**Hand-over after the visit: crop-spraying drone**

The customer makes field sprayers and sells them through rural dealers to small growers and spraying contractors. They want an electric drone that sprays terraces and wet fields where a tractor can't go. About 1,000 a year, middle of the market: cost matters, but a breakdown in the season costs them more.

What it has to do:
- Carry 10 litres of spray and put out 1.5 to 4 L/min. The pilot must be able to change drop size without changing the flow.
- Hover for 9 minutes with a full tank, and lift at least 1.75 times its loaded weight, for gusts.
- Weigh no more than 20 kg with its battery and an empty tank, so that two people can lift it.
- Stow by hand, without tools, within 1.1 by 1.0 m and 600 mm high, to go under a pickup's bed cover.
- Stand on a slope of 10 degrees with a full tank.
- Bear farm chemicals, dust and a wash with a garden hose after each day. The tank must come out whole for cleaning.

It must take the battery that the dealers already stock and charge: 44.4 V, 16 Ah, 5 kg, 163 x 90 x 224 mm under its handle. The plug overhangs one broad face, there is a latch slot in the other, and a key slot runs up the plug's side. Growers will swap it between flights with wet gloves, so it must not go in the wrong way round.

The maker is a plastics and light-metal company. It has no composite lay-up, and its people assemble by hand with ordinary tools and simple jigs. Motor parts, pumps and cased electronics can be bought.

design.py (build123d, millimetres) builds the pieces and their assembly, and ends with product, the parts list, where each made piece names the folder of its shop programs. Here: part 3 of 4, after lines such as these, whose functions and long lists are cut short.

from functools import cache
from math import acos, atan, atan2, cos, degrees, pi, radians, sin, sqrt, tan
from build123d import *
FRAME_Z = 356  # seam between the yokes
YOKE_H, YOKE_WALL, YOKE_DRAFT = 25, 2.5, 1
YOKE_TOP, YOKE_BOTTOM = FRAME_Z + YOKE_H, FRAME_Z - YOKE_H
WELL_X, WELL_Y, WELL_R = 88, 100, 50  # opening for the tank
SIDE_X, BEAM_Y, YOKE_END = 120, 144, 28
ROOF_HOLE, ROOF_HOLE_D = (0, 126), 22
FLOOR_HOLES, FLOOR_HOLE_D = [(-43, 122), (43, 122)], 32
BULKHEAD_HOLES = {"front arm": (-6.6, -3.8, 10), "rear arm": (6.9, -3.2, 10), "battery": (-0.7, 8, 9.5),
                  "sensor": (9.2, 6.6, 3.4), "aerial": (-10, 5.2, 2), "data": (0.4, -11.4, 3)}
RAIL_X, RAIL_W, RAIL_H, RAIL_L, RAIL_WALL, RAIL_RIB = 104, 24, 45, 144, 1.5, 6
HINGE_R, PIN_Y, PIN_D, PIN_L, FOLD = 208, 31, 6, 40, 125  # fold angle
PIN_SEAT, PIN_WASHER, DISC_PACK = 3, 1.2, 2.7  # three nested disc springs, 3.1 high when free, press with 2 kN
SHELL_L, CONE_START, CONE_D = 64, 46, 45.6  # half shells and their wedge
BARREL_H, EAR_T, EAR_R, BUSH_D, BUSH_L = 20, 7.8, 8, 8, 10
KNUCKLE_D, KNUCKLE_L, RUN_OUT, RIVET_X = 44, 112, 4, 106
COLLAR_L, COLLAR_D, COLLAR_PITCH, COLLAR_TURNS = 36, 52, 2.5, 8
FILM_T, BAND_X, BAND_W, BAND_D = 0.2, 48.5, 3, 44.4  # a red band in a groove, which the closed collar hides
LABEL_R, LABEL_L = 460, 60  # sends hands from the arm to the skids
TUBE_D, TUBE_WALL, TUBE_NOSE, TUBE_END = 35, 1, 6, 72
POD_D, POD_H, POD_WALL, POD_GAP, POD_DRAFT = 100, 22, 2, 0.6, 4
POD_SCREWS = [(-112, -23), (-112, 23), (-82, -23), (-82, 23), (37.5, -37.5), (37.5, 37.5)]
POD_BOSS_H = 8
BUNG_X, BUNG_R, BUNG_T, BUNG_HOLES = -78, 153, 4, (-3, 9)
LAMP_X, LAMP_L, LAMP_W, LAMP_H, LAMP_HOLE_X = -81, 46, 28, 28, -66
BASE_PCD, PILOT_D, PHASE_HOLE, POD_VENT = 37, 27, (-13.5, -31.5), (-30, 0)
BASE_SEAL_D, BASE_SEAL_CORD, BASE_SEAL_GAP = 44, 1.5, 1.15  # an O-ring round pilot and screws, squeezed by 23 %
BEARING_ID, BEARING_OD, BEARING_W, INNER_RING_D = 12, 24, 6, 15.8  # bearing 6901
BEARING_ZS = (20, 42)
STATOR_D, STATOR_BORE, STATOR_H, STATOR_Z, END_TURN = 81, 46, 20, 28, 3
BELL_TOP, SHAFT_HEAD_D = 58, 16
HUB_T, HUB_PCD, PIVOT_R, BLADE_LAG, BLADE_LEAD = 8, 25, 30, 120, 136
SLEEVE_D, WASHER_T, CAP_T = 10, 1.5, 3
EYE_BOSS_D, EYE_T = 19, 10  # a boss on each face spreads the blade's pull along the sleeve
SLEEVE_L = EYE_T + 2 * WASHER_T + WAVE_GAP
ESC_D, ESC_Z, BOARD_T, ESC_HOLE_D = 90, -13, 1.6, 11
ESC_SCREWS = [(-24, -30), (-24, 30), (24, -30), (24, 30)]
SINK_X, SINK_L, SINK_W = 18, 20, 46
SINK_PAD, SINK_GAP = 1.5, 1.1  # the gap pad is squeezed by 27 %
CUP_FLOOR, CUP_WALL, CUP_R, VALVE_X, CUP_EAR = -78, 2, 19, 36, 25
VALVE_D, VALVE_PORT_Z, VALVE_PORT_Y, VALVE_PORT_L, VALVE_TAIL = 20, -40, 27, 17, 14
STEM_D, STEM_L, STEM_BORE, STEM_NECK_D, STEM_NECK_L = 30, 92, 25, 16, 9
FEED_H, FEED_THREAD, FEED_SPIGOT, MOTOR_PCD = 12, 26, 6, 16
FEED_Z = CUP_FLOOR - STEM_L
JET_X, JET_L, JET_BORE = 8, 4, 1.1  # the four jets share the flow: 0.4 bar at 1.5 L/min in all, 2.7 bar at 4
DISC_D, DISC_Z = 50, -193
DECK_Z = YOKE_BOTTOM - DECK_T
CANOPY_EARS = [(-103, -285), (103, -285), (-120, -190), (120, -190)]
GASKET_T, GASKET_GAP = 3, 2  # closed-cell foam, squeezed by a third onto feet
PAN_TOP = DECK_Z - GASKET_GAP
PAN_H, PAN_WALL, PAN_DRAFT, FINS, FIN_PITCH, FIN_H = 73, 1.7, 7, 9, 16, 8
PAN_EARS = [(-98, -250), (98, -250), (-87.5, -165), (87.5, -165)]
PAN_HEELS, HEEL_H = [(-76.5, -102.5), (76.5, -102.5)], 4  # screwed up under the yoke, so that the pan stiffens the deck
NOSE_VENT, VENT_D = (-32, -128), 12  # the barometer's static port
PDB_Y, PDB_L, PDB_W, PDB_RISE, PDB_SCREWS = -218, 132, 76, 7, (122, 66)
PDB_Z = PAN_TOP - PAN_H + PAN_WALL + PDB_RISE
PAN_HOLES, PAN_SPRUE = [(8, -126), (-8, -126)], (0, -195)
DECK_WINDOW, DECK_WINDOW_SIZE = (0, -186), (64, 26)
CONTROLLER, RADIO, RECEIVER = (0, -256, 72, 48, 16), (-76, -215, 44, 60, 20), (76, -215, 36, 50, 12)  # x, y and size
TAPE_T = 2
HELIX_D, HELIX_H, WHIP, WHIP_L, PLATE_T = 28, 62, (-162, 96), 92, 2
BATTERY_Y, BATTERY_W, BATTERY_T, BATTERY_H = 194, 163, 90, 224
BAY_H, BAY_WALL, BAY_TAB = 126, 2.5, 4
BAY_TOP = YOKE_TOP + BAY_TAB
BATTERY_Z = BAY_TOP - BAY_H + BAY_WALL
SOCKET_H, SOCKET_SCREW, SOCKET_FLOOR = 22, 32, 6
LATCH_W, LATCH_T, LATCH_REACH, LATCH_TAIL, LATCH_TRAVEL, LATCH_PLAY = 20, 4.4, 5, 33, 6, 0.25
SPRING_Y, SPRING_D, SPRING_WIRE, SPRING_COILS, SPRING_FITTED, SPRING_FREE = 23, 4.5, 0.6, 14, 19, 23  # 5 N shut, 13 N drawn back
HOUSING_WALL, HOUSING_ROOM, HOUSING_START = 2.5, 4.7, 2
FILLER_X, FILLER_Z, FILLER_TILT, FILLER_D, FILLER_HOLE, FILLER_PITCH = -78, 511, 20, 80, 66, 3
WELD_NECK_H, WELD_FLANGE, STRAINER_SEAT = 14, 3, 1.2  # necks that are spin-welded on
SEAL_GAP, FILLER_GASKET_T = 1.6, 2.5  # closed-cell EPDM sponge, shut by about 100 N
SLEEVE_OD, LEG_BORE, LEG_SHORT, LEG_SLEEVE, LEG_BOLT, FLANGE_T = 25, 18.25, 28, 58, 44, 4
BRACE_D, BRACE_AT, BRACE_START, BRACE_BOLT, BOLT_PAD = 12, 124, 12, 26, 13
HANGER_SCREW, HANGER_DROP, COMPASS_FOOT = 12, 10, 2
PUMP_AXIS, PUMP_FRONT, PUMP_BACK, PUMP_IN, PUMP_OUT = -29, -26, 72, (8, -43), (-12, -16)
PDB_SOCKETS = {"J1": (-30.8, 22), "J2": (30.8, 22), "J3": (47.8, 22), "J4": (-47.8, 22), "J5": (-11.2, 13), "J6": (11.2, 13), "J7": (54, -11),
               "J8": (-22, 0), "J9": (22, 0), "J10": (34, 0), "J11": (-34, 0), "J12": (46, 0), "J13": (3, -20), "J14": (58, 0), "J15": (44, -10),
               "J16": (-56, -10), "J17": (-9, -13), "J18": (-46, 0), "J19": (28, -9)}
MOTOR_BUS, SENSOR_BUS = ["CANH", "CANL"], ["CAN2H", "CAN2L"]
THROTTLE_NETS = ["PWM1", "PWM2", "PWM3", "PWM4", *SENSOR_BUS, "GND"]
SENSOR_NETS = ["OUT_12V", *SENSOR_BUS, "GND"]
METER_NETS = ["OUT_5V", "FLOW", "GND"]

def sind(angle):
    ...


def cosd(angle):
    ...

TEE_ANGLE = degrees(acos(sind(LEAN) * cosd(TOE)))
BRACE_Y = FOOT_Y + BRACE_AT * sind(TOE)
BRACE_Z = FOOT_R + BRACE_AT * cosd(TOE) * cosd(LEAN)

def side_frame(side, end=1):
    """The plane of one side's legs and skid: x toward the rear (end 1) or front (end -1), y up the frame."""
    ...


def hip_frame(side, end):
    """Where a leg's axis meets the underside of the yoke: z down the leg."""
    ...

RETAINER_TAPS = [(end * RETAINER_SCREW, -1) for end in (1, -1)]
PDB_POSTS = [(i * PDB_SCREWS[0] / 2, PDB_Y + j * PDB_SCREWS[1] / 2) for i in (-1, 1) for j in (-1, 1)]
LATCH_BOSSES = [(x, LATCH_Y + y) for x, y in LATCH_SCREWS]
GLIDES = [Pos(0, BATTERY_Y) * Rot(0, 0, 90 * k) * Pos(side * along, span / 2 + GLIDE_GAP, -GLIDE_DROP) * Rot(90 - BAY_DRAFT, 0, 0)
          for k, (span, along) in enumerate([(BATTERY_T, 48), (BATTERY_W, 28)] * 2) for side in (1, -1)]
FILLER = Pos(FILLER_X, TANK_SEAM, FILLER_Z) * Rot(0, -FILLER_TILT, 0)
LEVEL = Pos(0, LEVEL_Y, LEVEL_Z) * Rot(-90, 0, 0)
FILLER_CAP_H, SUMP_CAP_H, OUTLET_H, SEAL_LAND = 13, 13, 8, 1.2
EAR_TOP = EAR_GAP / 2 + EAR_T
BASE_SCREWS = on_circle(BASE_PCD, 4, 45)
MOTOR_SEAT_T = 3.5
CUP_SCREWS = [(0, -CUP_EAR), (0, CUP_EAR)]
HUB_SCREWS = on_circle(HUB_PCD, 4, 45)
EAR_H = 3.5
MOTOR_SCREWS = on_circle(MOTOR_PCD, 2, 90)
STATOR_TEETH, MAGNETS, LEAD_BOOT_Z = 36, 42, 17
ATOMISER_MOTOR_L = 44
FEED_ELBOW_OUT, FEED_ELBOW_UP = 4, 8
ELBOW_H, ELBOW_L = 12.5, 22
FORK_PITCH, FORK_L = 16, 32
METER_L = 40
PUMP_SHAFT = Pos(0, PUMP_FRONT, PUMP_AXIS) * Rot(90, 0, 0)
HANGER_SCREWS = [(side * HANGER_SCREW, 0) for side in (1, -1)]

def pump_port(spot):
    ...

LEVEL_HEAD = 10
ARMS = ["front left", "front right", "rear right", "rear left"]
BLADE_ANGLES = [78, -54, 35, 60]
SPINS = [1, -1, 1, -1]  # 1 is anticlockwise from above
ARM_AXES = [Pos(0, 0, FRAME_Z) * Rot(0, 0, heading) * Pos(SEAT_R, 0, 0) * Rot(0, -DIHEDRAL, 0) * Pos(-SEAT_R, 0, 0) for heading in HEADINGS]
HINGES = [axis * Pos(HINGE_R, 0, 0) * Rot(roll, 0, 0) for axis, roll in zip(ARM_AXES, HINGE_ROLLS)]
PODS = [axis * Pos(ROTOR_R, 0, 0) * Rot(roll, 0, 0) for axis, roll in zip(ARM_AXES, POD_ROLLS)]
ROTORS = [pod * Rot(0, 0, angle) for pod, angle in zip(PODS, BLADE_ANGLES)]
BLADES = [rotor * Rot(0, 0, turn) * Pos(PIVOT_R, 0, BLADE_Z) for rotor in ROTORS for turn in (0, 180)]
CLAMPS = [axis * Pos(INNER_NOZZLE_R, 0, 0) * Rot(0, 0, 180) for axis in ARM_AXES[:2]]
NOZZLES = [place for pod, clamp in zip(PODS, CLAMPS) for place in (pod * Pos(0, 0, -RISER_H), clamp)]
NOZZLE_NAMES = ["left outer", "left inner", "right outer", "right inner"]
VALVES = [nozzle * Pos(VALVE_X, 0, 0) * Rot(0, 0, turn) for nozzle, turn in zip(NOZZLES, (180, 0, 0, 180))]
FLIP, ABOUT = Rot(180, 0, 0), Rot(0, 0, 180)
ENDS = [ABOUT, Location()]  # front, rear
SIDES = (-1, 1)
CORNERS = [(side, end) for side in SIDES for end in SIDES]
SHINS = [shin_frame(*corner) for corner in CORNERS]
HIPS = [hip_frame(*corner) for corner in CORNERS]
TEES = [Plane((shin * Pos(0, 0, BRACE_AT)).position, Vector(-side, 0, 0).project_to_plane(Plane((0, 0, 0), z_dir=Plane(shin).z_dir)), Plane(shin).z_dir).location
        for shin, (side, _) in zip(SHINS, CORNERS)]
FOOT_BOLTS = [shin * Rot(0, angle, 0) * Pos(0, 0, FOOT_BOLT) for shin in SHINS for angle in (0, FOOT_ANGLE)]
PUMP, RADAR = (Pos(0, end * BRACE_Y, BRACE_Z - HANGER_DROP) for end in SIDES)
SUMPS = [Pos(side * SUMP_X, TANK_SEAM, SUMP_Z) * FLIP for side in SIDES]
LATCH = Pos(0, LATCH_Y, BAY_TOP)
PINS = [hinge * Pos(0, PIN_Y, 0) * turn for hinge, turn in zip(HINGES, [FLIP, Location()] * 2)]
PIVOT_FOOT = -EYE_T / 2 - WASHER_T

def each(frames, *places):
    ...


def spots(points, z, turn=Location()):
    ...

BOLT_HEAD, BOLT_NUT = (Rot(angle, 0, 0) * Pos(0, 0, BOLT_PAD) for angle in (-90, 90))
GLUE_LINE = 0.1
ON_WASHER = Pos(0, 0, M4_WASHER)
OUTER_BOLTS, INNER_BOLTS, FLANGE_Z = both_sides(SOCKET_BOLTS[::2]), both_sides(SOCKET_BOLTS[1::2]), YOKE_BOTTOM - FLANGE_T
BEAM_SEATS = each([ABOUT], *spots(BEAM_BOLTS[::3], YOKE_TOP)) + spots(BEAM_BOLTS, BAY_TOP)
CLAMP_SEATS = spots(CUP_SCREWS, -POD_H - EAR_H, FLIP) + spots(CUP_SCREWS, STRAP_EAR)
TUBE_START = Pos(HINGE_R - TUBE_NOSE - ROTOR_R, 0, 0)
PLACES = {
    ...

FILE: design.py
    "Whip plate": [Pos(0, 0, FLANGE_Z - PLATE_T)],
    "Whip aerial": spots([WHIP], FLANGE_Z - PLATE_T, FLIP),
    "Aerial nut": [ABOUT * Pos(*ROOF_HOLE, YOKE_TOP) * FLIP, Pos(*WHIP, FLANGE_Z)],
    "Deck": [Pos(0, 0, DECK_Z)],
    "Bulkhead": [Pos(x, -y, YOKE_BOTTOM) * Rot(0, 180 * (x < 0), 0) * Pos(0, 0, -BUNG_T / 2) for x, y in FLOOR_HOLES],
    "Clinch nut": spots(CANOPY_EARS, DECK_Z, FLIP) + spots(PAN_HEELS, YOKE_BOTTOM),
    "Canopy gasket": [Pos(0, 0, YOKE_BOTTOM)],
    "Canopy": [Pos(0, 0, YOKE_BOTTOM + GASKET_GAP)],
    "Canopy screw": spots(CANOPY_EARS, YOKE_BOTTOM + GASKET_GAP + 3),
    "Ribbed pan": [Pos(0, 0, PAN_TOP)],
    "Pan gasket": [Pos(0, 0, DECK_Z - GASKET_T)],
    "Pan screw": spots(PAN_EARS, YOKE_BOTTOM),
    "Heel screw": spots(PAN_HEELS, PAN_TOP - HEEL_H, FLIP),
    "Nose vent": spots([NOSE_VENT], PAN_TOP - PAN_H, FLIP),
    "Vent nut": spots([NOSE_VENT], PAN_TOP - PAN_H + PAN_WALL),
    "Pan grommet": spots(PAN_HOLES, PAN_TOP - PAN_H, FLIP),
    "Distribution board": [Pos(0, PDB_Y, PDB_Z)],
    "Board screw": spots(PDB_POSTS, PDB_Z + BOARD_T),
    "Mounting pad": spots([unit[:2] for unit in (CONTROLLER, RECEIVER)], YOKE_BOTTOM),
    "Radio pad": spots([RADIO[:2]], YOKE_BOTTOM),
    "Flight controller": spots([CONTROLLER[:2]], YOKE_BOTTOM + TAPE_T),
    "Radio": spots([RADIO[:2]], YOKE_BOTTOM + TAPE_T),
    "Satellite receiver": spots([RECEIVER[:2]], YOKE_BOTTOM + TAPE_T),
    "Battery bay": [Pos(0, 0, BAY_TOP)],
    "Bay glide": each([Pos(0, 0, BAY_TOP)], *GLIDES),
    "Socket insert": spots([(side * SOCKET_SCREW, ROOF_HOLE[1]) for side in SIDES], BAY_TOP),
    "Battery socket": spots([ROOF_HOLE], BAY_TOP),
    "Battery socket screw": spots([(side * SOCKET_SCREW, ROOF_HOLE[1]) for side in SIDES], BAY_TOP + 3),
    "Latch insert": spots(LATCH_BOSSES, BAY_TOP),
    "Battery latch": [LATCH],
    "Latch spring": [LATCH * Pos(0, SPRING_Y, HOUSING_ROOM / 2) * Rot(-90, 0, 0)],
    "Latch housing": [LATCH],
    "Latch screw": spots(LATCH_BOSSES, BAY_TOP + HOUSING_WALL),
    "Battery": [Pos(0, BATTERY_Y, BATTERY_Z)],
    "Tank pad": spots([(side * (WELL_X + 6), end * 49) for side, end in CORNERS], YOKE_TOP),
    "Tank buffer": each(ENDS, Pos(0, WELL_Y, FRAME_Z) * Rot(90 - YOKE_DRAFT, 0, 0) * Pos(0, 9, 0)),
    "Tank": [Location()],
    "Tank retainer": each(ENDS, Pos(RAIL_X, 0, FRAME_Z - RAIL_H / 2 - PLATE_T)),
    "Retainer screw": each(ENDS, *spots([(RAIL_X, y) for y, _ in RETAINER_TAPS], FRAME_Z - RAIL_H / 2 - PLATE_T, FLIP)),
    "Filler neck": [FILLER],
    "Sump neck": SUMPS,
    "Filler strainer": [FILLER * Pos(0, 0, -STRAINER_SEAT)],
    "Filler gasket": [FILLER * Pos(0, 0, SEAL_GAP - FILLER_GASKET_T)],
    "Filler cap": [FILLER * Pos(0, 0, SEAL_GAP)],
    "Sump filter": SUMPS,
    "Sump cap": each(SUMPS, Pos(0, 0, SEAL_GAP)),
    "Sump elbow": each(SUMPS, Pos(0, 0, SEAL_GAP + OUTLET_H) * Rot(0, 0, 90)),
    "Level grommet": [LEVEL],
    "Level switch": [LEVEL * Pos(0, 0, 2)],
    "Right leg socket": each(ENDS, hip_frame(1, 1)),
    "Left leg socket": each(ENDS, hip_frame(-1, 1)),
    "Leg": SHINS,
    "Left foot shell": SHINS,
    "Right foot shell": SHINS,
    "Foot pad": SHINS,
    "Skid": [side_frame(side) * Rot(-90, 0, 0) for side in SIDES],
    "Left tee shell": TEES,
    "Right tee shell": TEES,
    "Brace": each(ENDS, Pos(0, BRACE_Y, BRACE_Z)),
    "Hip bolt": each(HIPS, Pos(0, 0, LEG_BOLT) * BOLT_HEAD),
    "Hip nut": each(HIPS, Pos(0, 0, LEG_BOLT) * BOLT_NUT),
    "Foot bolt": each(FOOT_BOLTS, BOLT_HEAD),
    "Foot nut": each(FOOT_BOLTS, BOLT_NUT),
    "Tee bolt": each(TEES, BOLT_HEAD),
    "Tee nut": each(TEES, BOLT_NUT),
    "Brace bolt": each(TEES, Rot(0, TEE_ANGLE, 0) * Pos(0, 0, BRACE_BOLT) * BOLT_HEAD),
    "Brace nut": each(TEES, Rot(0, TEE_ANGLE, 0) * Pos(0, 0, BRACE_BOLT) * BOLT_NUT),
    "Hanger": each([PUMP, RADAR], Location(), Pos(0, 0, 2 * HANGER_DROP) * FLIP),
    "Compass": [RADAR * Pos(0, 0, 2 * HANGER_DROP)],
    "Hanger screw": each([PUMP, RADAR * Pos(0, 0, COMPASS_FOOT)], *spots(HANGER_SCREWS, 2 * HANGER_DROP)),
    "Pump": [PUMP],
    "Pump rotor": [PUMP * PUMP_SHAFT],
    "Suction fork": [PUMP * pump_port(PUMP_IN)],
    "Flow meter": [PUMP * pump_port(PUMP_OUT)],
    "Delivery tee": [PUMP * pump_port(PUMP_OUT) * Pos(0, 0, METER_L)],
    "Terrain radar": [RADAR],
    "Left hinge root": HINGES[::3],
    "Right hinge root": HINGES[1:3],
    "Hinge spring seat": each(PINS, Pos(0, 0, EAR_TOP)),
    "Hinge disc springs": each(PINS, Pos(0, 0, EAR_TOP + PIN_SEAT)),
    "Hinge pin": each(PINS, Pos(0, 0, EAR_TOP + PIN_SEAT + DISC_PACK - PIN_L)),
    "Hinge washer": each(PINS, FLIP * Pos(0, 0, EAR_TOP)),
    "Hinge nut": each(PINS, FLIP * Pos(0, 0, EAR_TOP + PIN_WASHER)),
    "Knuckle": HINGES,
    "Hinge bush": each(HINGES, Pos(0, PIN_Y, -BARREL_H / 2), Pos(0, PIN_Y, BARREL_H / 2) * FLIP),
    "Lock collar": each(HINGES, Pos(CONE_START, 0, 0) * Rot(0, 90, 0)),
    "Red band": each(HINGES, *(Pos(BAND_X, 0, 0) * Rot(90 * side, 0, 0) for side in (1, -1))),  # on the root, then on the knuckle
    "Arm label": each(ARM_AXES, Pos(LABEL_R, 0, 0)),
    "Blind rivet": each(HINGES, *(Rot(90 * side, 0, 0) * Pos(RIVET_X, 0, KNUCKLE_D / 2) for side in SIDES)),
    "Tube ferrule": each(HINGES, Pos(-TUBE_NOSE, 0, 0) * Rot(0, 90, 0)),
    "Front left tube": [PODS[0] * TUBE_START],
    "Front right tube": [PODS[1] * TUBE_START],
    "Rear right tube": [PODS[2] * TUBE_START],
    "Rear left tube": [PODS[3] * TUBE_START],
    "Root bung": each(ARM_AXES, Pos(BUNG_R - BUNG_T / 2, 0, 0) * Rot(0, 90, 0)),
    "Twin bung": each(PODS[:2], Pos(BUNG_X - BUNG_T / 2, 0, 0) * Rot(0, 90, 0)),
    "Tube bung": each(PODS[2:], Pos(BUNG_X - BUNG_T / 2, 0, 0) * Rot(0, 90, 0)),
    "Upper pod": PODS,
    "Lower pod": PODS,
    "Pod gasket": each(PODS, Pos(0, 0, -0.5)),
    "Pod screw": each(PODS, *spots(POD_SCREWS, -POD_BOSS_H, FLIP)),
    "Pod grommet": each(PODS[:2], Pos(0, 0, -POD_H) * FLIP),
    "Pod plug": each(PODS[2:], Pos(0, 0, -POD_H) * FLIP),
    "Blanking screw": each(PODS[2:], *spots(CUP_SCREWS, -POD_H, FLIP)),
    "Thermal pad": each(PODS, Pos(SINK_X, 0, ESC_Z - SINK_PAD)),
    "Speed controller": each(PODS, Pos(0, 0, ESC_Z)),
    "Controller screw": each(PODS, *spots(ESC_SCREWS, ESC_Z + BOARD_T)),
    "Lamp": each(PODS, Pos(LAMP_X - 7, 0, POD_H - 1)),
    "Front lamp hood": each(PODS[:2], Pos(LAMP_X, 0, POD_H + GLUE_LINE)),
    "Rear lamp hood": each(PODS[2:], Pos(LAMP_X, 0, POD_H + GLUE_LINE)),
    "Pod vent": each(PODS, Pos(*POD_VENT, POD_WALL - POD_H)),
    "Lead grommet": each(PODS, Pos(*PHASE_HOLE, POD_H)),
    "Base seal": each(PODS, Pos(0, 0, POD_H + BASE_SEAL_GAP / 2)),
    "Motor base": PODS,
    "Motor screw": each(PODS, *spots(BASE_SCREWS, POD_H - MOTOR_SEAT_T, FLIP)),
    "Stator core": PODS,
    "Stator winding": PODS,
    "Bearing outer ring": each(PODS, *(Pos(0, 0, z) for z in BEARING_ZS)),
    "Bearing inner ring": each(ROTORS, *(Pos(0, 0, z) for z in BEARING_ZS)),
    "Bearing spacer": each(ROTORS, Pos(0, 0, BEARING_ZS[0] + BEARING_W)),
    "Motor shaft": ROTORS,
    "Shaft washer": each(ROTORS, Pos(0, 0, BEARING_ZS[0]) * FLIP),
    "Shaft screw": each(ROTORS, Pos(0, 0, BEARING_ZS[0] - 1.2) * FLIP),
    "Bell": ROTORS,
    "Magnet ring": ROTORS,
    "Hub": each(ROTORS, Pos(0, 0, BELL_TOP)),
    "Hub screw": each(ROTORS, *spots(HUB_SCREWS, BELL_TOP + HUB_T)),
    "Blade sleeve": each(BLADES, Pos(0, 0, PIVOT_FOOT)),
    "Blade washer": each(BLADES, Pos(0, 0, PIVOT_FOOT), Pos(0, 0, EYE_T / 2)),
    "Blade wave washer": each(BLADES, Pos(0, 0, EYE_T / 2 + WASHER_T)),
    "CCW blade": BLADES[0:2] + BLADES[4:6],
    "CW blade": BLADES[2:4] + BLADES[6:8],
    "Hub cap": each(ROTORS, Pos(0, 0, BELL_TOP + HUB_T + SLEEVE_L)),
    "Blade bolt": each(BLADES, Pos(0, 0, PIVOT_FOOT + SLEEVE_L + CAP_T)),
    "Nozzle saddle": CLAMPS,
    "Nozzle strap": CLAMPS,
    "Clamp washer": each(CLAMPS, *CLAMP_SEATS),
    "Clamp bolt": each(CLAMPS, *each(CLAMP_SEATS[:2], ON_WASHER)),
    "Clamp nut": each(CLAMPS, *each(CLAMP_SEATS[2:], ON_WASHER)),
    "Nozzle riser": each(NOZZLES[::2], Pos(0, 0, -POD_H)),
    "Nozzle screw": each(NOZZLES[::2], *spots(CUP_SCREWS, -POD_H - EAR_H, FLIP)),
    "Nozzle body": NOZZLES,
    "Drip valve": VALVES,
    "Valve nut": each(VALVES, Pos(0, 0, CUP_FLOOR) * FLIP),
    "Blanking plug": [nozzle * Pos(VALVE_X + VALVE_PORT_L, side * VALVE_PORT_Y, VALVE_PORT_Z) * Rot(0, 90, 0) for nozzle, side in zip(NOZZLES[::2], SIDES)],
    "Nozzle stem": each(NOZZLES, Pos(0, 0, CUP_FLOOR)),
    "Stem nut": each(NOZZLES, Pos(0, 0, CUP_FLOOR + CUP_WALL)),
    "Stem bung": each(NOZZLES, Pos(0, 0, CUP_FLOOR + STEM_NECK_L - BUNG_T)),
    "Feed ring": each(NOZZLES, Pos(0, 0, FEED_Z)),
    "Metering jet": each(NOZZLES, Pos(JET_X, 0, FEED_Z - FEED_H) * FLIP),
    "Feed elbow": each(NOZZLES, Pos(STEM_D / 2, 0, FEED_Z - FEED_H / 2) * Rot(0, 90, 0)),
    "Atomiser motor": each(NOZZLES, Pos(0, 0, FEED_Z + FEED_SPIGOT)),
    "Atomiser shaft": each(NOZZLES, Pos(0, 0, FEED_Z + FEED_SPIGOT)),
    "Atomiser screw": each(NOZZLES, *spots(MOTOR_SCREWS, FEED_Z - FEED_H, FLIP)),
    "Atomiser disc": each(NOZZLES, Pos(0, 0, DISC_Z)),
    "Disc clip": each(NOZZLES, Pos(0, 0, DISC_Z - 0.6)),
}


def copies(piece, shape):
    return [place * shape for place in PLACES[piece]]


def named(piece, share=0, shares=1):
    """The names of a piece's copies, or of one equal share of them."""
    count = len(PLACES[piece]) // shares
    return [f"{piece}-{share * count + n + 1}" for n in range(count)]


def of(k, *pieces):
    """The copies that belong to the k-th of the four arms, legs or atomisers."""
    return [name for piece in pieces for name in named(piece, k, 4)]


def place_of(name):
    piece, _, number = name.rpartition("-")
    return PLACES[piece][int(number) - 1]


def point(place, x=0, y=0, z=0):
    return list((place * Pos(x, y, z)).position)


def way(place, x=0, y=0, z=0):
    return list(((place * Pos(x, y, z)).position - place.position).normalized())


ROOTS = ["Left hinge root-1", "Right hinge root-1", "Right hinge root-2", "Left hinge root-2"]
TUBES = [f"{arm.capitalize()} tube-1" for arm in ARMS]
HOODS = named("Front lamp hood") + named("Rear lamp hood")
BUNGS = named("Twin bung") + named("Tube bung")
POD_SEALS = named("Pod grommet") + named("Pod plug")
BLADE_PAIRS = [named(piece, share, 2) for share in (0, 1) for piece in ("CCW blade", "CW blade")]
LEG_SOCKETS = ["Right leg socket-1", "Left leg socket-2", "Left leg socket-1", "Right leg socket-2"]


# Bodies, joins and joints

def bodies():
    listed = {"frame": [], "filler cap": ["Filler cap-1", "Filler gasket-1"], "battery": ["Battery-1"], "latch": ["Battery latch-1"], "pump rotor": ["Pump rotor-1"]}
    for k, arm in enumerate(ARMS):
        listed[f"{arm} arm"] = [TUBES[k], BUNGS[k], HOODS[k], POD_SEALS[k], of(k, "Red band")[1], *of(k, "Arm label")] + of(
            k, "Knuckle", "Hinge bush", "Blind rivet", "Tube ferrule", "Upper pod", "Lower pod", "Pod gasket", "Pod screw", "Thermal pad", "Speed controller",
            "Controller screw", "Lamp", "Pod vent", "Lead grommet", "Base seal", "Motor base", "Motor screw", "Stator core", "Stator winding", "Bearing outer ring")
        fittings = ("Nozzle saddle", "Nozzle strap", "Clamp washer", "Clamp bolt", "Clamp nut", "Nozzle riser", "Nozzle screw", "Blanking plug")
        listed[f"{arm} arm"] += [name for piece in (fittings if k < 2 else ["Blanking screw"]) for name in named(piece, k % 2, 2)]
        listed[f"{arm} collar"] = of(k, "Lock collar")
        listed[f"{arm} rotor"] = of(k, "Bell", "Magnet ring", "Motor shaft", "Bearing inner ring", "Bearing spacer", "Shaft washer", "Shaft screw",
                                    "Hub", "Hub screw", "Blade sleeve", "Blade washer", "Blade wave washer", "Hub cap", "Blade bolt")
        for n, blade in enumerate(BLADE_PAIRS[k], 1):
            listed[f"{arm} blade {n}"] = [blade]
    for k, nozzle in enumerate(NOZZLE_NAMES):
        listed[f"{ARMS[k // 2]} arm"] += of(k, "Nozzle body", "Drip valve", "Valve nut", "Nozzle stem", "Stem nut", "Feed ring", "Feed elbow",
                                            "Stem bung", "Metering jet", "Atomiser motor", "Atomiser screw")
        listed[f"{nozzle} disc"] = of(k, "Atomiser shaft", "Atomiser disc", "Disc clip")
    return listed

def joins():
    # Every metal thread without a lock nut takes threadlocker, which also seals it; not listed
    # Silicone seals each pod on its tube, and the bolts through the deck; not listed
    listed = [["Filler gasket-1", "Filler cap-1", "press"], ["Level switch-1", "Level grommet-1", "press"]]
    listed += [[neck, "Tank-1", "weld"] for neck in named("Filler neck") + named("Sump neck")]
    listed += [[nut, "Deck-1", "press"] for nut in named("Clinch nut")] + [[plug, "Deck-1", "glue"] for plug in named("Bulkhead")]
    listed += [[glide, "Battery bay-1", "press"] for glide in named("Bay glide")]
    listed += [[insert, "Battery bay-1", "press"] for insert in named("Socket insert") + named("Latch insert")]  # knurled and set hot
    for pad, unit in zip(named("Mounting pad") + named("Radio pad"), ("Flight controller-1", "Satellite receiver-1", "Radio-1")):
        listed += [[pad, "Deck-1", "glue"], [unit, pad, "glue"]]
    listed += [[plug, valve, "press"] for plug, valve in zip(named("Blanking plug"), named("Drip valve")[::2])]  # the port's toothed collet holds it
    listed += [[pad, half, "glue"] for pad, half in zip(named("Tank buffer"), named("Upper yoke"))]
    for k, half in enumerate(named("Lower yoke") + named("Upper yoke")):
        listed += [[limiter, half, "press"] for limiter in of(k, "Rail limiter")]
    for k in range(4):
        listed += [[*of(k, "Pod vent", "Lower pod"), "glue"], [*of(k, "Stem bung", "Nozzle stem"), "glue"]]
        listed += [[*of(k, "Foot pad", f"{hand} foot shell"), "glue"] for hand in ("Left", "Right")]
        listed += [[*of(k, "Tank pad"), f"Upper yoke-{k % 2 + 1}", "glue"], [TUBES[k], *of(k, "Knuckle"), "glue"], [*of(k, "Tube ferrule"), TUBES[k], "glue"],
                   [BUNGS[k], TUBES[k], "glue"], [*of(k, "Root bung"), ROOTS[k], "glue"],
                   [HOODS[k], *of(k, "Upper pod"), "glue"], [*of(k, "Lamp", "Upper pod"), "glue"],
                   [*of(k, "Thermal pad", "Lower pod"), "glue"],  # by its own tack
                   [*of(k, "Stator core", "Motor base"), "glue"], [*of(k, "Magnet ring", "Bell"), "glue"],
                   [*of(k, "Motor shaft", "Bell"), "press"], [*of(k, "Atomiser disc", "Atomiser shaft"), "press"]]
        listed += [[bush, *of(k, "Knuckle"), "press"] for bush in of(k, "Hinge bush")]
        listed += [[band, half, "glue"] for band, half in zip(of(k, "Red band"), (ROOTS[k], *of(k, "Knuckle")))]  # by their own adhesive
        listed += [[*of(k, "Arm label"), TUBES[k], "glue"]]
        listed += [[outer, *of(k, "Motor base"), "press"] for outer in of(k, "Bearing outer ring")]  # with retaining compound
    return listed


UNLOCKED = 360 * COLLAR_TURNS


def stowed(k):
    """An arm ready to fold: collar run back, hub across it, blades along it; the front ones point outward to pass under the rear arm."""
    arm = ARMS[k]
    return {f"{arm} rotor": (-90 if k < 2 else 90) - BLADE_ANGLES[k], f"{arm} blade 1": 90, f"{arm} blade 2": -90, f"{arm} lock": UNLOCKED}


def before_folding(k):
    """A rear arm waits for the front arm of its side, so that the weight stays between the feet with the battery out."""
    front = len(ARMS) - 1 - k
    return stowed(k) if k < 2 else stowed(front) | {f"{ARMS[front]} fold": FOLD} | stowed(k)


def joint(name, on, moves, place, kind="hinge", **more):
    return {"name": name, "type": kind, "on": on, "moves": moves, "at": point(place), "axis": way(place, z=1), **more}


def joints():
    listed = [joint("pump", "frame", "pump rotor", PUMP * PUMP_SHAFT),
              joint("filler", "frame", "filler cap", FILLER, "screw", pitch=FILLER_PITCH, range=[0, 1440], comes_out=True),
              joint("latch", "frame", "latch", place_of("Latch spring-1"), "slide", range=[0, LATCH_TRAVEL]),
              joint("battery", "frame", "battery", place_of("Battery-1"), "slide", range=[0, BAY_H], comes_out=True, after={"latch": LATCH_TRAVEL},
                    holds_by="hand")]  # lifted by hand, it sinks back onto its socket
    for k, arm in enumerate(ARMS):
        listed += [joint(f"{arm} fold", "frame", f"{arm} arm", HINGES[k] * Pos(0, PIN_Y, 0), range=[0, FOLD], after=before_folding(k),
                         holds_by=[*of(k, "Lock collar"), ROOTS[k]]),  # when open; folded, the disc springs' friction holds it
                   joint(f"{arm} lock", f"{arm} arm", f"{arm} collar", PLACES["Lock collar"][k], "screw", pitch=COLLAR_PITCH, range=[0, UNLOCKED]),
                   joint(f"{arm} rotor", f"{arm} arm", f"{arm} rotor", PODS[k] * Pos(0, 0, STATOR_Z))]
        listed += [joint(f"{arm} blade {n + 1}", f"{arm} rotor", f"{arm} blade {n + 1}", BLADES[2 * k + n],
                         range=sorted([-BLADE_LAG * SPINS[k], BLADE_LEAD * SPINS[k]]), holds_by=[of(k, "Blade washer")[2 * n], BLADE_PAIRS[k][n]]) for n in (0, 1)]
    listed += [joint(f"{name} disc", f"{ARMS[k // 2]} arm", f"{name} disc", PLACES["Atomiser motor"][k]) for k, name in enumerate(NOZZLE_NAMES)]
    return listed


def stops():
    listed = [{"joint": "latch", "at": end, "between": ["Battery latch-1", "Latch housing-1"]} for end in (0, LATCH_TRAVEL)]
    for k, arm in enumerate(ARMS):
        listed += [{"joint": f"{arm} fold", "at": angle, "between": [*of(k, "Knuckle"), ROOTS[k]]} for angle in (0, FOLD)]
        listed += [{"joint": f"{arm} lock", "at": 0, "between": [*of(k, "Lock collar"), ROOTS[k]]},
                   {"joint": f"{arm} lock", "at": UNLOCKED, "between": of(k, "Lock collar", "Blind rivet")[:2]}]
    return listed


# Order of assembly

UP, DOWN, OUTWARD, INWARD, LEFT, RIGHT = (0, 0, 1), (0, 0, -1), (1, 0, 0), (-1, 0, 0), (0, 1, 0), (0, -1, 0)


def put(names, travel, side=UP):
    """Steps that bring copies in from one of their own sides; those that come the same way share a step."""
    steps = {}
    for name in names:
        heading = way(place_of(name), *side)
        steps.setdefault(tuple(round(v, 3) for v in heading), {"put": [], "from": heading, "travel": travel})["put"].append(name)
    return list(steps.values())


def sidle(names, travel, sideways):
    """Steps for screws and nuts that come in from the side, and then along their axis."""
    return [{"put": [name], "path": [list(Vector(way(place_of(name), z=1)) * travel), list(aside)]} for name, aside in zip(names, sideways)]


def group(name, first, steps, place, travel, side=UP):
    """A sub-assembly that is built on its first copies and then brought in."""
    return [{"group": name, "steps": [{"put": first}, *steps]}, {"put": [f"@{name}"], "from": way(place, *side), "travel": travel}]


def motor_steps(k):
    arm, pod = ARMS[k], PODS[k]
    lower, upper = zip(of(k, "Bearing outer ring"), of(k, "Bearing inner ring"))
    return group(f"{arm} motor", of(k, "Motor base"), [
        *put(lower, 10, DOWN), *put(of(k, "Bearing spacer"), 30), *put(upper, 10), *put(of(k, "Stator core", "Stator winding"), 30),
        *group(f"{arm} bell", of(k, "Bell"), [*put(of(k, "Magnet ring"), 10, DOWN), *put(of(k, "Motor shaft"), 45)], pod, 40),
        *put(of(k, "Shaft washer"), 5), *put(of(k, "Shaft screw"), 15), *put(of(k, "Base seal"), 10, DOWN)], pod, 15)


def atomiser_steps(k):
    name, nozzle = NOZZLE_NAMES[k], NOZZLES[k]
    head = [*put(of(k, "Atomiser motor", "Atomiser shaft"), 35), *put(of(k, "Atomiser screw"), 25), *put(of(k, "Metering jet"), 20),
            *put(of(k, "Atomiser disc"), 15, DOWN), *put(of(k, "Disc clip"), 10, INWARD)]
    return group(f"{name} atomiser", of(k, "Nozzle body"), [
        *put(of(k, "Nozzle stem"), 15, DOWN), *put(of(k, "Stem nut"), 60), *group(f"{name} head", of(k, "Feed ring"), head, nozzle, 55, DOWN),
        *put(of(k, "Stem bung"), 60), *put(of(k, "Feed elbow"), 8), *put(of(k, "Drip valve"), 75), *put(of(k, "Valve nut"), 20)], nozzle, 20, DOWN)


def arm_steps(k):
    arm, pod = ARMS[k], PODS[k]
    upper = [*put(of(k, "Lead grommet"), 8), *motor_steps(k), *put(of(k, "Motor screw"), 35), *put(of(k, "Lamp"), 10)]
    lower = [*put([POD_SEALS[k]], 8), *put(of(k, "Thermal pad", "Pod vent"), 20), *put(of(k, "Speed controller"), 20),
             *put(of(k, "Controller screw"), 25)]
    steps = [*put(of(k, "Hinge bush"), 10, DOWN), *put(of(k, "Red band")[1:], 10), *put(of(k, "Lock collar"), 70), *put([TUBES[k]], 125, OUTWARD), *put(of(k, "Blind rivet"), 12),
             *put(of(k, "Tube ferrule"), 15, DOWN), *group(f"{arm} root", [ROOTS[k]], put(of(k, "Red band")[:1], 10), HINGES[k], 80, INWARD), *put(of(k, "Hinge spring seat"), 12),
             *put(of(k, "Hinge disc springs"), 12), *put(of(k, "Hinge pin"), 55), *put(of(k, "Hinge washer"), 12),
             *put(of(k, "Hinge nut"), 12), *put([BUNGS[k]], 15), *put(of(k, "Root bung"), 15, DOWN)]
    if k < 2:
        outer, inner = ([Vector(way(place, y=side)) * 60 for side in SIDES] for place in (pod, CLAMPS[k]))
        lower += [*put(named("Nozzle riser", k, 2), 10, DOWN), *atomiser_steps(2 * k),
                  *sidle(named("Nozzle screw", k, 2), 22, outer), *put(named("Blanking plug", k, 2), 12)]
        steps += [*put(named("Nozzle strap", k, 2), 25), *put(named("Nozzle saddle", k, 2), 25, DOWN), *atomiser_steps(2 * k + 1),
                  *sidle(named("Clamp washer", 2 * k, 4), 5, inner), *put(named("Clamp washer", 2 * k + 1, 4), 20),
                  *sidle(named("Clamp bolt", k, 2), 42, inner), *put(named("Clamp nut", k, 2), 10)]
    else:
        lower += put(named("Blanking screw", k % 2, 2), 10)
    steps += [*group(f"{arm} upper pod", of(k, "Upper pod"), upper, pod, 30), *put(of(k, "Pod gasket"), 25, DOWN),
              *group(f"{arm} lower pod", of(k, "Lower pod"), lower, pod, 30, DOWN), *put(of(k, "Pod screw"), 17), *put([HOODS[k]], 25),
              *put(of(k, "Arm label"), 10)]
    return group(f"{arm} arm", of(k, "Knuckle"), steps, Location(), 60)


def gear_steps():
    steps = []
    for n, skid in enumerate(named("Skid")):
        frame = []
        for k in (2 * n, 2 * n + 1):
            frame += [*put(of(k, "Right foot shell"), 20, RIGHT), *put(of(k, "Leg"), 20, LEFT), *put(of(k, "Left foot shell"), 20, LEFT),
                      *put(of(k, "Foot bolt"), 40), *put(of(k, "Foot nut"), 13), *put(of(k, "Foot pad"), 30, DOWN),
                      *put([LEG_SOCKETS[k]], 45, DOWN), *put(of(k, "Hip bolt"), 40), *put(of(k, "Hip nut"), 13)]
        steps += group(f"side frame {n + 1}", [skid], frame, Location(), 30, DOWN)
    return steps


def brace_steps():
    steps = []
    for k in range(4):
        steps += [*put(of(k, "Right tee shell"), 20, RIGHT), *({"put": [brace], "from": way(TEES[k], y=1), "travel": 30} for brace in named("Brace")[k:k + 1]),
                  *put(of(k, "Left tee shell"), 20, LEFT), *put(of(k, "Tee bolt", "Brace bolt"), 40), *put(of(k, "Tee nut", "Brace nut"), 13)]
    return steps


def propeller_steps(k):
    washers = of(k, "Blade washer")
    return [*put(of(k, "Hub"), 10), *put(of(k, "Hub screw"), 20), *put(of(k, "Blade sleeve"), 10), *put(washers[::2], 20), *put(BLADE_PAIRS[k], 25),
            *put(washers[1::2], 10), *put(of(k, "Blade wave washer"), 10), *put(of(k, "Hub cap"), 10), *put(of(k, "Blade bolt"), 30)]


def order():
    def fit(piece, travel, side=UP):
        return put(named(piece), travel, side)

    def hand(name):
        return 1 if point(place_of(name))[0] > 0 else -1

    here = Location()
    under_flanges = named("Flange washer") + named("Socket nut")
    over_legs = [name for name in under_flanges if abs(point(place_of(name))[1]) > BEAM_Y]
    in_the_open = [name for name in under_flanges if name not in over_legs]
    head_washers, nut_washers = named("Beam washer")[:len(BEAM_SEATS)], named("Beam washer")[len(BEAM_SEATS):]
    tank = [*fit("Filler neck", 10), *fit("Sump neck", 10), *fit("Sump filter", 35), *fit("Sump cap", 20), *fit("Sump elbow", 12), *fit("Filler strainer", 50),
            *fit("Level grommet", 20), *fit("Level switch", 60)]
    pump = [*fit("Flow meter", 12), *fit("Delivery tee", 12), *fit("Suction fork", 12)]
    deck = [*fit("Clinch nut", 5), *fit("Mounting pad", 5), *fit("Radio pad", 5),
            *fit("Flight controller", 10), *fit("Radio", 10), *fit("Satellite receiver", 10)]
    bay = [*fit("Bay glide", 8), *fit("Socket insert", 8), *fit("Latch insert", 12), *fit("Battery socket", 10), *fit("Battery socket screw", 12),
           *fit("Battery latch", 10), *fit("Latch spring", 20), *fit("Latch housing", 25), *fit("Latch screw", 15)]
    return [
        {"put": named("Lower yoke")}, *put(named("Rail limiter", 0, 2), 8), *fit("Side rail", 30), *put(named("Rail screw", 0, 2), 15), *fit("Yoke grommet", 10),
        *(step for k in range(4) for step in arm_steps(k)),
        *fit("Upper yoke", 30), *put(named("Rail limiter", 1, 2), 8), *put(named("Rail screw", 1, 2), 15),
        *gear_steps(), *group("whip", ["Whip plate-1"], [*fit("Whip aerial", 12), *put(["Aerial nut-2"], 12)], here, 10, DOWN),
        *({"put": [name], "path": [[0, 0, -2], [40 * hand(name), 0, 0], [0, 0, -60]]} for name in over_legs),
        *fit("Socket washer", 10), *fit("Socket bolt", 70), *fit("Flange bolt", 70), *fit("Whip bolt", 70),
        *sidle(in_the_open, 120, [(200 * hand(name), 0, 0) for name in in_the_open]), *brace_steps(),
        *fit("Hanger", 10, DOWN), *group("pump", ["Pump-1", "Pump rotor-1"], pump, here, 10, DOWN), *fit("Terrain radar", 10, DOWN),
        *fit("Compass", 10), *fit("Hanger screw", 30),
        *group("bay", ["Battery bay-1"], bay, here, 135),
        *group("helix", ["Helix plate-1"], [*fit("Helix aerial", 12), *put(["Aerial nut-1"], 12)], here, 15),
        *group("deck", ["Deck-1"], deck, here, 30, DOWN), *put(head_washers, 70), *fit("Beam bolt", 70), *put(nut_washers, 15), *fit("Beam nut", 15),
        {"put": named("Bulkhead"), "from": list(DOWN), "travel": 15},
        *fit("Tank pad", 5), *fit("Tank buffer", 5), *group("tank", ["Tank-1"], tank, here, 320),
        *fit("Tank retainer", 40, OUTWARD), *fit("Retainer screw", 12),
        *group("cap", ["Filler cap-1"], fit("Filler gasket", 20, DOWN), FILLER, 20),
        *fit("Pan gasket", 15, DOWN),
        {"group": "pan", "steps": [{"put": ["Ribbed pan-1"]}, *fit("Pan grommet", 8), *fit("Nose vent", 10), *fit("Vent nut", 75),
                                   *fit("Distribution board", 75), *fit("Board screw", 75)]},
        {"put": ["@pan"], "path": [[0, 0, -45], [0, -250, 0]]},
        *fit("Pan screw", 15), *fit("Heel screw", 15), *fit("Canopy gasket", 30), *fit("Canopy", 60), *fit("Canopy screw", 15),
        *(step for k in range(4) for step in propeller_steps(k)),
        {"put": ["Battery-1"], "from": list(UP), "travel": BAY_H + 10, "aside": {"Battery latch-1": [0, LATCH_TRAVEL, 0]}}]


def show():
    def running(turns, spraying):
        rotors = {f"{arm} rotor": 360 * turns * SPINS[k] + stowed(k)[f"{arm} rotor"] for k, arm in enumerate(ARMS)}
        return rotors | {f"{name} disc": 720 * spraying for name in NOZZLE_NAMES} | {"pump": 360 * spraying}

    alongside = {f"{arm} rotor": running(6, 4)[f"{arm} rotor"] + 155 * side for arm, side in zip(ARMS, (1, -1))}
    loosened = {name: value for k in range(4) for name, value in stowed(k).items() if "rotor" not in name}
    return [{"move": running(1, 0), "seconds": 1, "steady": True}, {"move": running(6, 4), "light": True, "seconds": 3, "steady": True},
            {"move": loosened, "seconds": 1}, *({"move": {f"{ARMS[k]} fold": FOLD}, "seconds": 0.8} for k in (0, 3, 1, 2)),
            {"move": alongside, "seconds": 0.6}]


# Wires and hoses
#
# VBAT  44.4 V from the battery, whose own board switches it and reports cells, heat, current and charge on the sensor bus:
#       77 A in the hover, 220 A for seconds; two pairs of AWG10 silicone, each good for 51 A, with XT90 plugs
#       each rotor's motor: its speed controller, 19 A and 55 A peak; XT60 and AWG12 through the arm; three AWG12 phases, 30 A and 60 A peak
#       each atomiser: its own driver, 0.7 A behind a 2 A fuse on the arm's speed controller; three AWG24 with the speed signal
#       pump: its own driver, 1.4 A behind a 3 A fuse; three cores with the speed signal
# +12V  a 3 A converter on the distribution board: radio 0.35 A
#       a 0.6 A converter on each speed controller: gate drivers, lamp 0.1 A and the 3.3 V regulator
# +5V   a 3 A converter on the distribution board: flight controller 0.6 A, satellite receiver 0.2 A
# OUT   a fused 0.6 A converter for what hangs in the spray: radar 0.15 A and compass at 12 V, flow meter at 5 V
# Each speed controller has its own throttle line, and the motor bus as a second way, in one screened cable of two twisted pairs.
# The motors are sensorless and have no brakes; the stop switch is on the pilot's radio and disarms them by both ways.

PDB, OPEN_NOSE, HERE = "Distribution board-1", "Pan gasket-1", Location()
CAN_COLOURS = ["yellow", "green"]
LENGTHS = {  # cut lengths of each harness's runs, by the end of its name
    "pump": [205, 185], "flow meter": [160, 180], "radar": [75, 160, 535, 155], "compass": [80, 160, 540, 155], "level switch": [545, 200],
    "battery data": [405, 145], "flight controller": [150], "throttles": [135], "radio supply": [145], "radio data": [35], "receiver data": [40],
    "helix lead": [60, 140], "whip lead": [560, 135], "front left arm": [65, 60, 12, 570, 122, 42, 44, 120],
    "front right arm": [65, 60, 12, 570, 122, 42, 44, 128], "arm": [65, 60, 12, 570, 290, 42, 44, 120], "motor": [80], "lamp": [85],
    "outer atomiser": [55, 65, 55], "inner atomiser": [55, 190, 80], "feed hose": [81], "battery leads": [380, 122],
    "left suction hose": [195], "right suction hose": [190], "left delivery hose": [265, 265, 80, 86], "right delivery hose": [290, 265, 80, 86], "arm hose": [80, 165]}


def lead_end(copy, by, at, out, row=None, **more):
    place = place_of(copy)
    return {"on": copy, "by": by, "at": point(place, *at), "out": way(place, *out), **({"row": way(place, *row)} if row else {}), **more}


def socket(board, reference, **more):
    return {"board": board, "ref": reference, **more}


def tie(copy, place, at, along):
    return {"tie": copy, "at": point(place, *at), "along": way(place, *along)}


def led(place, *points):
    return [point(place, *p) for p in points]


def harness(name, ends, runs, after=None, **more):
    """A 0 in a run stands for the next of that harness's cut lengths."""
    lengths = iter(next(cut for kind, cut in LENGTHS.items() if name.lower().endswith(kind)))
    for run in runs:
        via = run["via"] if isinstance(run, dict) else run
        via[:] = [next(lengths) if item == 0 else item for item in via]
    return {"name": name, "ends": ends, "runs": runs, **({"after": after} if after else {}), **more}


def wires(nets, size, colours, amps, a="a", b="b"):
    return [[net, f"{a}.{pin}", f"{b}.{pin}", f"{size} {colour} silicone", amps] for pin, (net, colour) in enumerate(zip(nets, colours), 1)]


def cable(kind, d, nets=(), colours=(), amps=0, a="a", b="b", pins=range(1, 9)):
    """Its cores go from these pins at the first end to the second end's in turn."""
    cores = [[net, str(first), str(second), colour, amps] for second, (first, net, colour) in enumerate(zip(pins, nets, colours), 1)]
    return [{"kind": kind, "d": d, "from": a, "to": b, **({"cores": cores} if cores else {}), **({"finish": "clear", "colour": "clear"} if "clear" in kind else {})}]


def duct(side, height, across=0):
    """From the rear yoke through a rail into the front one."""
    bend = [(72, 104), (94, 82), (RAIL_X + across, 66), (RAIL_X + across, 25)]
    return [[side * x, y, FRAME_Z + height] for x, y in bend + [(x, -y) for x, y in reversed(bend)]]


def bulkhead(side, opening):
    """Down through the front yoke's floor into the pan."""
    (x, y), (dx, dy, _) = FLOOR_HOLES[1], BULKHEAD_HOLES[opening]
    return {"bulkhead": {"by": f"Bulkhead-{1 + (side > 0)}", "at": [side * (x + dx), dy - y, YOKE_BOTTOM], "along": list(DOWN)}}


def gland(grommet):
    """Inward through a sealing grommet."""
    return {"gland": {"by": grommet, "at": point(place_of(grommet), z=-1), "along": way(place_of(grommet), z=-1)}}


def rise(side):
    """Up through a grommet in the rear yoke's floor."""
    x, y = FLOOR_HOLES[1]
    return [[side * x, y, z] for z in (YOKE_BOTTOM - 12, YOKE_BOTTOM + 12)]


def over(reference, height):
    x, y = PDB_SOCKETS[reference]
    return [x, PDB_Y + y, PDB_Z + height]


def window(x):
    """Down through the deck."""
    return [[x, DECK_WINDOW[1] - 4, z] for z in (YOKE_BOTTOM + 2, DECK_Z - 8)]


def arm_harnesses(k):
    arm, pod, esc, side = ARMS[k].capitalize(), PODS[k], f"Speed controller-{k + 1}", 1 if k in (1, 2) else -1
    open_pod = f"Pod gasket-{k + 1}"
    coil = led(ARM_AXES[k], *((620 - 27 * n, 11 * cosd(72 * n), 11 * sind(72 * n)) for n in range(16)))  # slack for the fold
    if k < 2:
        body = [[side * 84, -92, FRAME_Z + 8], [side * 62, -108, FRAME_Z + 8], [side * 44, -124, FRAME_Z]]
    else:
        body = [[side * 96, 84, FRAME_Z + 3], *duct(side, 3)[2:], [side * 54, -120, FRAME_Z - 2]]
    x, _ = PDB_SOCKETS[f"J{k + 1}"]
    ends = {"a": socket(esc, "J1"), "b": socket(PDB, f"J{k + 1}", keyed="all four are alike"),
            "c": socket(esc, "J3"), "d": socket(PDB, f"J{k + 8}", keyed="by the arm's label, beside its own XT60"),
            "jacket": {"by": "strip", "at": point(pod, -66, BUNG_HOLES[0] - 1, -1), "along": way(pod, 1, -0.2, -0.2), "body": f"{ARMS[k]} arm"}}
    colours = [*CAN_COLOURS, "white", "black", "grey"]  # the last is the screen's drain wire
    holds = {"neck": {"by": BUNGS[k], "at": point(pod, BUNG_X, BUNG_HOLES[0]), "along": way(pod, 1)},
             "root": {"by": f"Root bung-{k + 1}", "at": point(ARM_AXES[k], BUNG_R, BUNG_HOLES[0]), "along": way(pod, 1)},
             "fork": {"at": [x, -135, PDB_Z + 27], "along": [0, 0.4, 1]}, **bulkhead(side, "front arm" if k < 2 else "rear arm")}
    trunk = [{"via": via, "cover": "braid"} for via in (["neck", 0, *coil, "root"], ["root", 0, *body, "bulkhead", 0, "fork"])]
    phases = lead_end(f"Stator winding-{k + 1}", "lead", (*PHASE_HOLE, LEAD_BOOT_Z), DOWN, (-PHASE_HOLE[1], PHASE_HOLE[0], 0), pitch=3)
    return [
        harness(f"{arm} arm", ends, [["a", 0, *led(pod, (-44, 3, 4)), "neck"], {"via": ["c", 0, *led(pod, (-46, -10, 4)), "jacket"], "cover": "twisted"},
                                     ["jacket", 0, "neck"], *trunk,
                                     ["fork", 0, "b"], ["fork", 0, [x, -168, PDB_Z + 24], [x, -196, PDB_Z + 36], over(f"J{k + 8}", 28), "d"]], open_pod, holds=holds,
                wires=wires(["GND", "VBAT"], "AWG12", ["black", "red"], 20) + wires([*MOTOR_BUS, "PWM", "GND", "GND"], "AWG28", colours, 0.05, "c", "jacket"),
                cables=cable("2x2x0.08 screened twisted pair cable", 3.6, [*MOTOR_BUS, f"PWM>{THROTTLE_NETS[k]}", "GND", "GND"], colours, 0.05, "jacket", "d")),
        harness(f"{arm} motor", {"a": phases, "b": socket(esc, "J2")},
                [["a", 0, *led(pod, (-1, -29, 2), (21, -15, 8)), "b"]], open_pod, wires=wires("UVW", "AWG12", ["black", "yellow", "blue"], 30)),
        harness(f"{arm} lamp", {"a": lead_end(f"Lamp-{k + 1}", "lead", (10, 0, 8), OUTWARD), "b": socket(esc, "J4")},
                [{"via": ["a", 0, *led(pod, (LAMP_HOLE_X, 0, 22), (LAMP_HOLE_X + 2, 0, 14), (-48, 8, 10), (-35, 16, 9)), "b"], "cover": "sleeve"}], open_pod,
                wires=wires(["+12V", "GND"], "AWG26", ["red", "black"], 0.1))]


def atomiser_harnesses(n):
    name, nozzle, k, inner = NOZZLE_NAMES[n].capitalize(), NOZZLES[n], n // 2, n % 2
    route = ["stem", 0, point(nozzle, z=-POD_H - 4)]
    holds = {"stem": {"by": f"Stem bung-{n + 1}", "at": point(PLACES["Stem bung"][n], z=BUNG_T / 2), "along": way(nozzle, z=1)}}
    if inner:
        route += [point(nozzle, z=-12), *led(PODS[k], (-170, 4, 4)), "bung", 0, *led(PODS[k], (-50, 11, 6), (-28, 11, 12))]
        holds |= {"bung": {"by": BUNGS[k], "at": point(PODS[k], BUNG_X, BUNG_HOLES[1]), "along": way(PODS[k], 1)}}
    else:
        route += ["gland", 0, *led(PODS[k], (0, 0, 0), (-9, 0, 8))]
        holds |= gland(POD_SEALS[k])
    ends = {"a": lead_end(f"Atomiser motor-{n + 1}", "lead", (0, 0, ATOMISER_MOTOR_L), UP),
            "b": socket(f"Speed controller-{k + 1}", f"J{5 + inner}", fitted_in_place=True, keyed="by the signal wire's colour")}
    barbs = {"a": lead_end(f"Drip valve-{n + 1}", "fitting", (0, 0, CUP_FLOOR - VALVE_TAIL), DOWN),
             "b": lead_end(f"Feed elbow-{n + 1}", "fitting", (-FEED_ELBOW_UP, 0, FEED_ELBOW_OUT), INWARD)}
    return [harness(f"{name} atomiser", ends, [["a", 0, *route, "b"]], f"Pod gasket-{k + 1}" if inner else f"Nozzle screw-{2 * k + 2}", holds=holds,
                    wires=wires(["VAUX", f"SPIN{1 + inner}", "GND"], "AWG24", ["red", "blue" if inner else "white", "black"], 0.7)),
            harness(f"{name} feed hose", barbs, [["a", 0, "b"]], cables=cable("clear PU hose", 6))]


def side_harnesses(k):
    side, name = SIDES[k], ("Left", "Right")[k]
    leg, hip, arm = f"Leg-{2 * k + 1}", HIPS[2 * k], ARM_AXES[k]

    def port(n, outward):
        sense = outward * (1 if Vector(way(VALVES[n], 1)).dot(Vector(way(arm, 1))) > 0 else -1)
        return lead_end(f"Drip valve-{n + 1}", "fitting", (sense * VALVE_PORT_L, VALVE_PORT_Y, VALVE_PORT_Z), (sense, 0, 0))

    battery = {"a": lead_end("Battery socket-1", "lead", (side * 5, 0, 0), DOWN), "b": socket(PDB, f"J{5 + k}", keyed="both are alike", fitted_in_place=True)}
    suction = {"a": lead_end(f"Sump elbow-{k + 1}", "fitting", (ELBOW_L, 0, ELBOW_H), OUTWARD),
               "b": lead_end("Suction fork-1", "fitting", (side * FORK_PITCH / 2, 0, FORK_L), UP)}
    delivery = {"a": lead_end("Delivery tee-1", "fitting", (side * ELBOW_L, 0, ELBOW_H), (side, 0, 0)), "b": port(2 * k + 1, -1)}
    ties = {"leg": tie(leg, hip, (0, -side * 13.2, 150), DOWN),
            **{hold: tie(TUBES[k], arm, (r, side * 12, -18.1), OUTWARD) for hold, r in (("arm", 350), ("valve", 430))}}
    return [
        harness(f"{name} battery leads", battery, [["a", 0, [side * 8, ROOF_HOLE[1], FRAME_Z + 10], [side * 34, 121, FRAME_Z - 2], *duct(side, -8),
                                                    [side * 52, -112, FRAME_Z - 9], "bulkhead", 0, [side * 30, -120, PDB_Z + 32], [side * 16, -135, PDB_Z + 12], "b"]],
                OPEN_NOSE, holds=bulkhead(side, "battery"), wires=wires(["GND", "VBAT"], "AWG10", ["black", "red"], 41)),
        harness(f"{name} suction hose", suction, [["a", 0, "b"]], cables=cable("clear PU hose", 10)),
        harness(f"{name} delivery hose", delivery, [["a", 0, [side * 85, -175, 115], [side * 140, -250, 165], "leg",
                                                     0, [side * 165, -165, 280], [side * 215, -185, 325], "arm", 0, "valve", 0, "b"]],
                holds=ties, cables=cable("clear PU hose", 8)),
        harness(f"{name} arm hose", {"a": port(2 * k + 1, 1), "b": port(2 * k, -1)}, [["a", 0, "arm", 0, "b"]],
                holds={"arm": tie(TUBES[k], arm, (612, side * 12, -18.1), OUTWARD)}, cables=cable("clear PU hose", 8))]


def brace_sensor(name, first, side, reference):
    """From the rear brace up a leg and through that side's rail."""
    leg = 2 + side
    ties = {"brace": tie("Brace-2", HERE, (side * 80, BRACE_Y - 8.2, BRACE_Z), (side, 0, 0)), "leg": tie(f"Leg-{leg + 1}", HIPS[leg], (0, -side * 11.2, 130), DOWN)}
    return harness(name, {"a": first, "b": socket(PDB, reference, keyed="radar and compass may change places")},
                   [["a", 0, "brace", 0, [side * 118, 262, 185], "leg", 0, [side * 104, 150, 272], [side * 62, 124, 290], *rise(side),
                     [side * 54, 114, FRAME_Z + 8], *duct(side, 11, 6), [side * 56, -112, FRAME_Z + 8], "bulkhead", 0,
                     [side * 50, -170, PDB_Z + 42], over(reference, 28), "b"]], OPEN_NOSE, holds=ties | bulkhead(side, "sensor"),
                   cables=cable("4x0.14 twisted pair cable", 3.6, SENSOR_NETS, ["red", *CAN_COLOURS, "black"], 0.15))


def sensor_harnesses():
    up_the_pan = ["gland", 0, [10, -150, PDB_Z + 36], [48, -195, PDB_Z + 42]]
    return [
        harness("Pump", {"a": lead_end("Pump-1", "lead", (0, 22, PUMP_AXIS + 23), UP), "b": socket(PDB, "J7", fitted_in_place=True)},
                [["a", 0, [5, -225, 175], [8, -150, 205], *up_the_pan, "b"]], OPEN_NOSE, holds=gland("Pan grommet-1"),
                cables=cable("3x0.34 cable", 4.2, ["VPUMP", "PUMP", "GND"], ["red", "white", "black"], 1.4)),
        harness("Flow meter", {"a": lead_end("Flow meter-1", "lead", (-17, -8, 17), RIGHT), "b": socket(PDB, "J14", fitted_in_place=True)},
                [["a", 0, [-20, -175, 165], [-8, -138, 205], *up_the_pan, "b"]], OPEN_NOSE, holds=gland("Pan grommet-2"),
                cables=cable("3x0.14 cable", 3.2, METER_NETS, ["red", "yellow", "black"], 0.02)),
        brace_sensor("Radar", lead_end("Terrain radar-1", "lead", (18, 0, -20), OUTWARD), 1, "J12"),
        brace_sensor("Compass", lead_end("Compass-1", "lead", (-8, -7, 5), INWARD), -1, "J18"),
        harness("Level switch", {"a": lead_end("Level switch-1", "M8 4", (0, 0, LEVEL_HEAD), UP), "b": socket(PDB, "J15")},
                [["a", 0, [-12, 142, 222], [-36, 128, 270], *rise(-1), [-54, 114, FRAME_Z + 8], *duct(-1, 12), [-50, -124, FRAME_Z + 8], "bulkhead", 0,
                  [0, -170, PDB_Z + 50], over("J15", 28), "b"]], OPEN_NOSE, holds=bulkhead(-1, "data"),
                cables=cable("2x0.14 cable", 3.2, ["LEVEL", "GND"], ["brown", "black"], 0.01, pins=(1, 4))),
        harness("Battery data", {"a": lead_end("Battery socket-1", "lead", (0, 8, 0), DOWN), "b": socket(PDB, "J19")},
                [["a", 0, [4, 133, FRAME_Z + 12], [40, 128, FRAME_Z + 10], *duct(1, 12, -6), [50, -124, FRAME_Z + 8], "bulkhead", 0,
                  [32, -170, PDB_Z + 48], over("J19", 30), "b"]], OPEN_NOSE, holds=bulkhead(1, "data"),
                cables=cable("3x0.14 twisted cable", 3.2, [*SENSOR_BUS, "GND"], [*CAN_COLOURS, "black"], 0.05))]
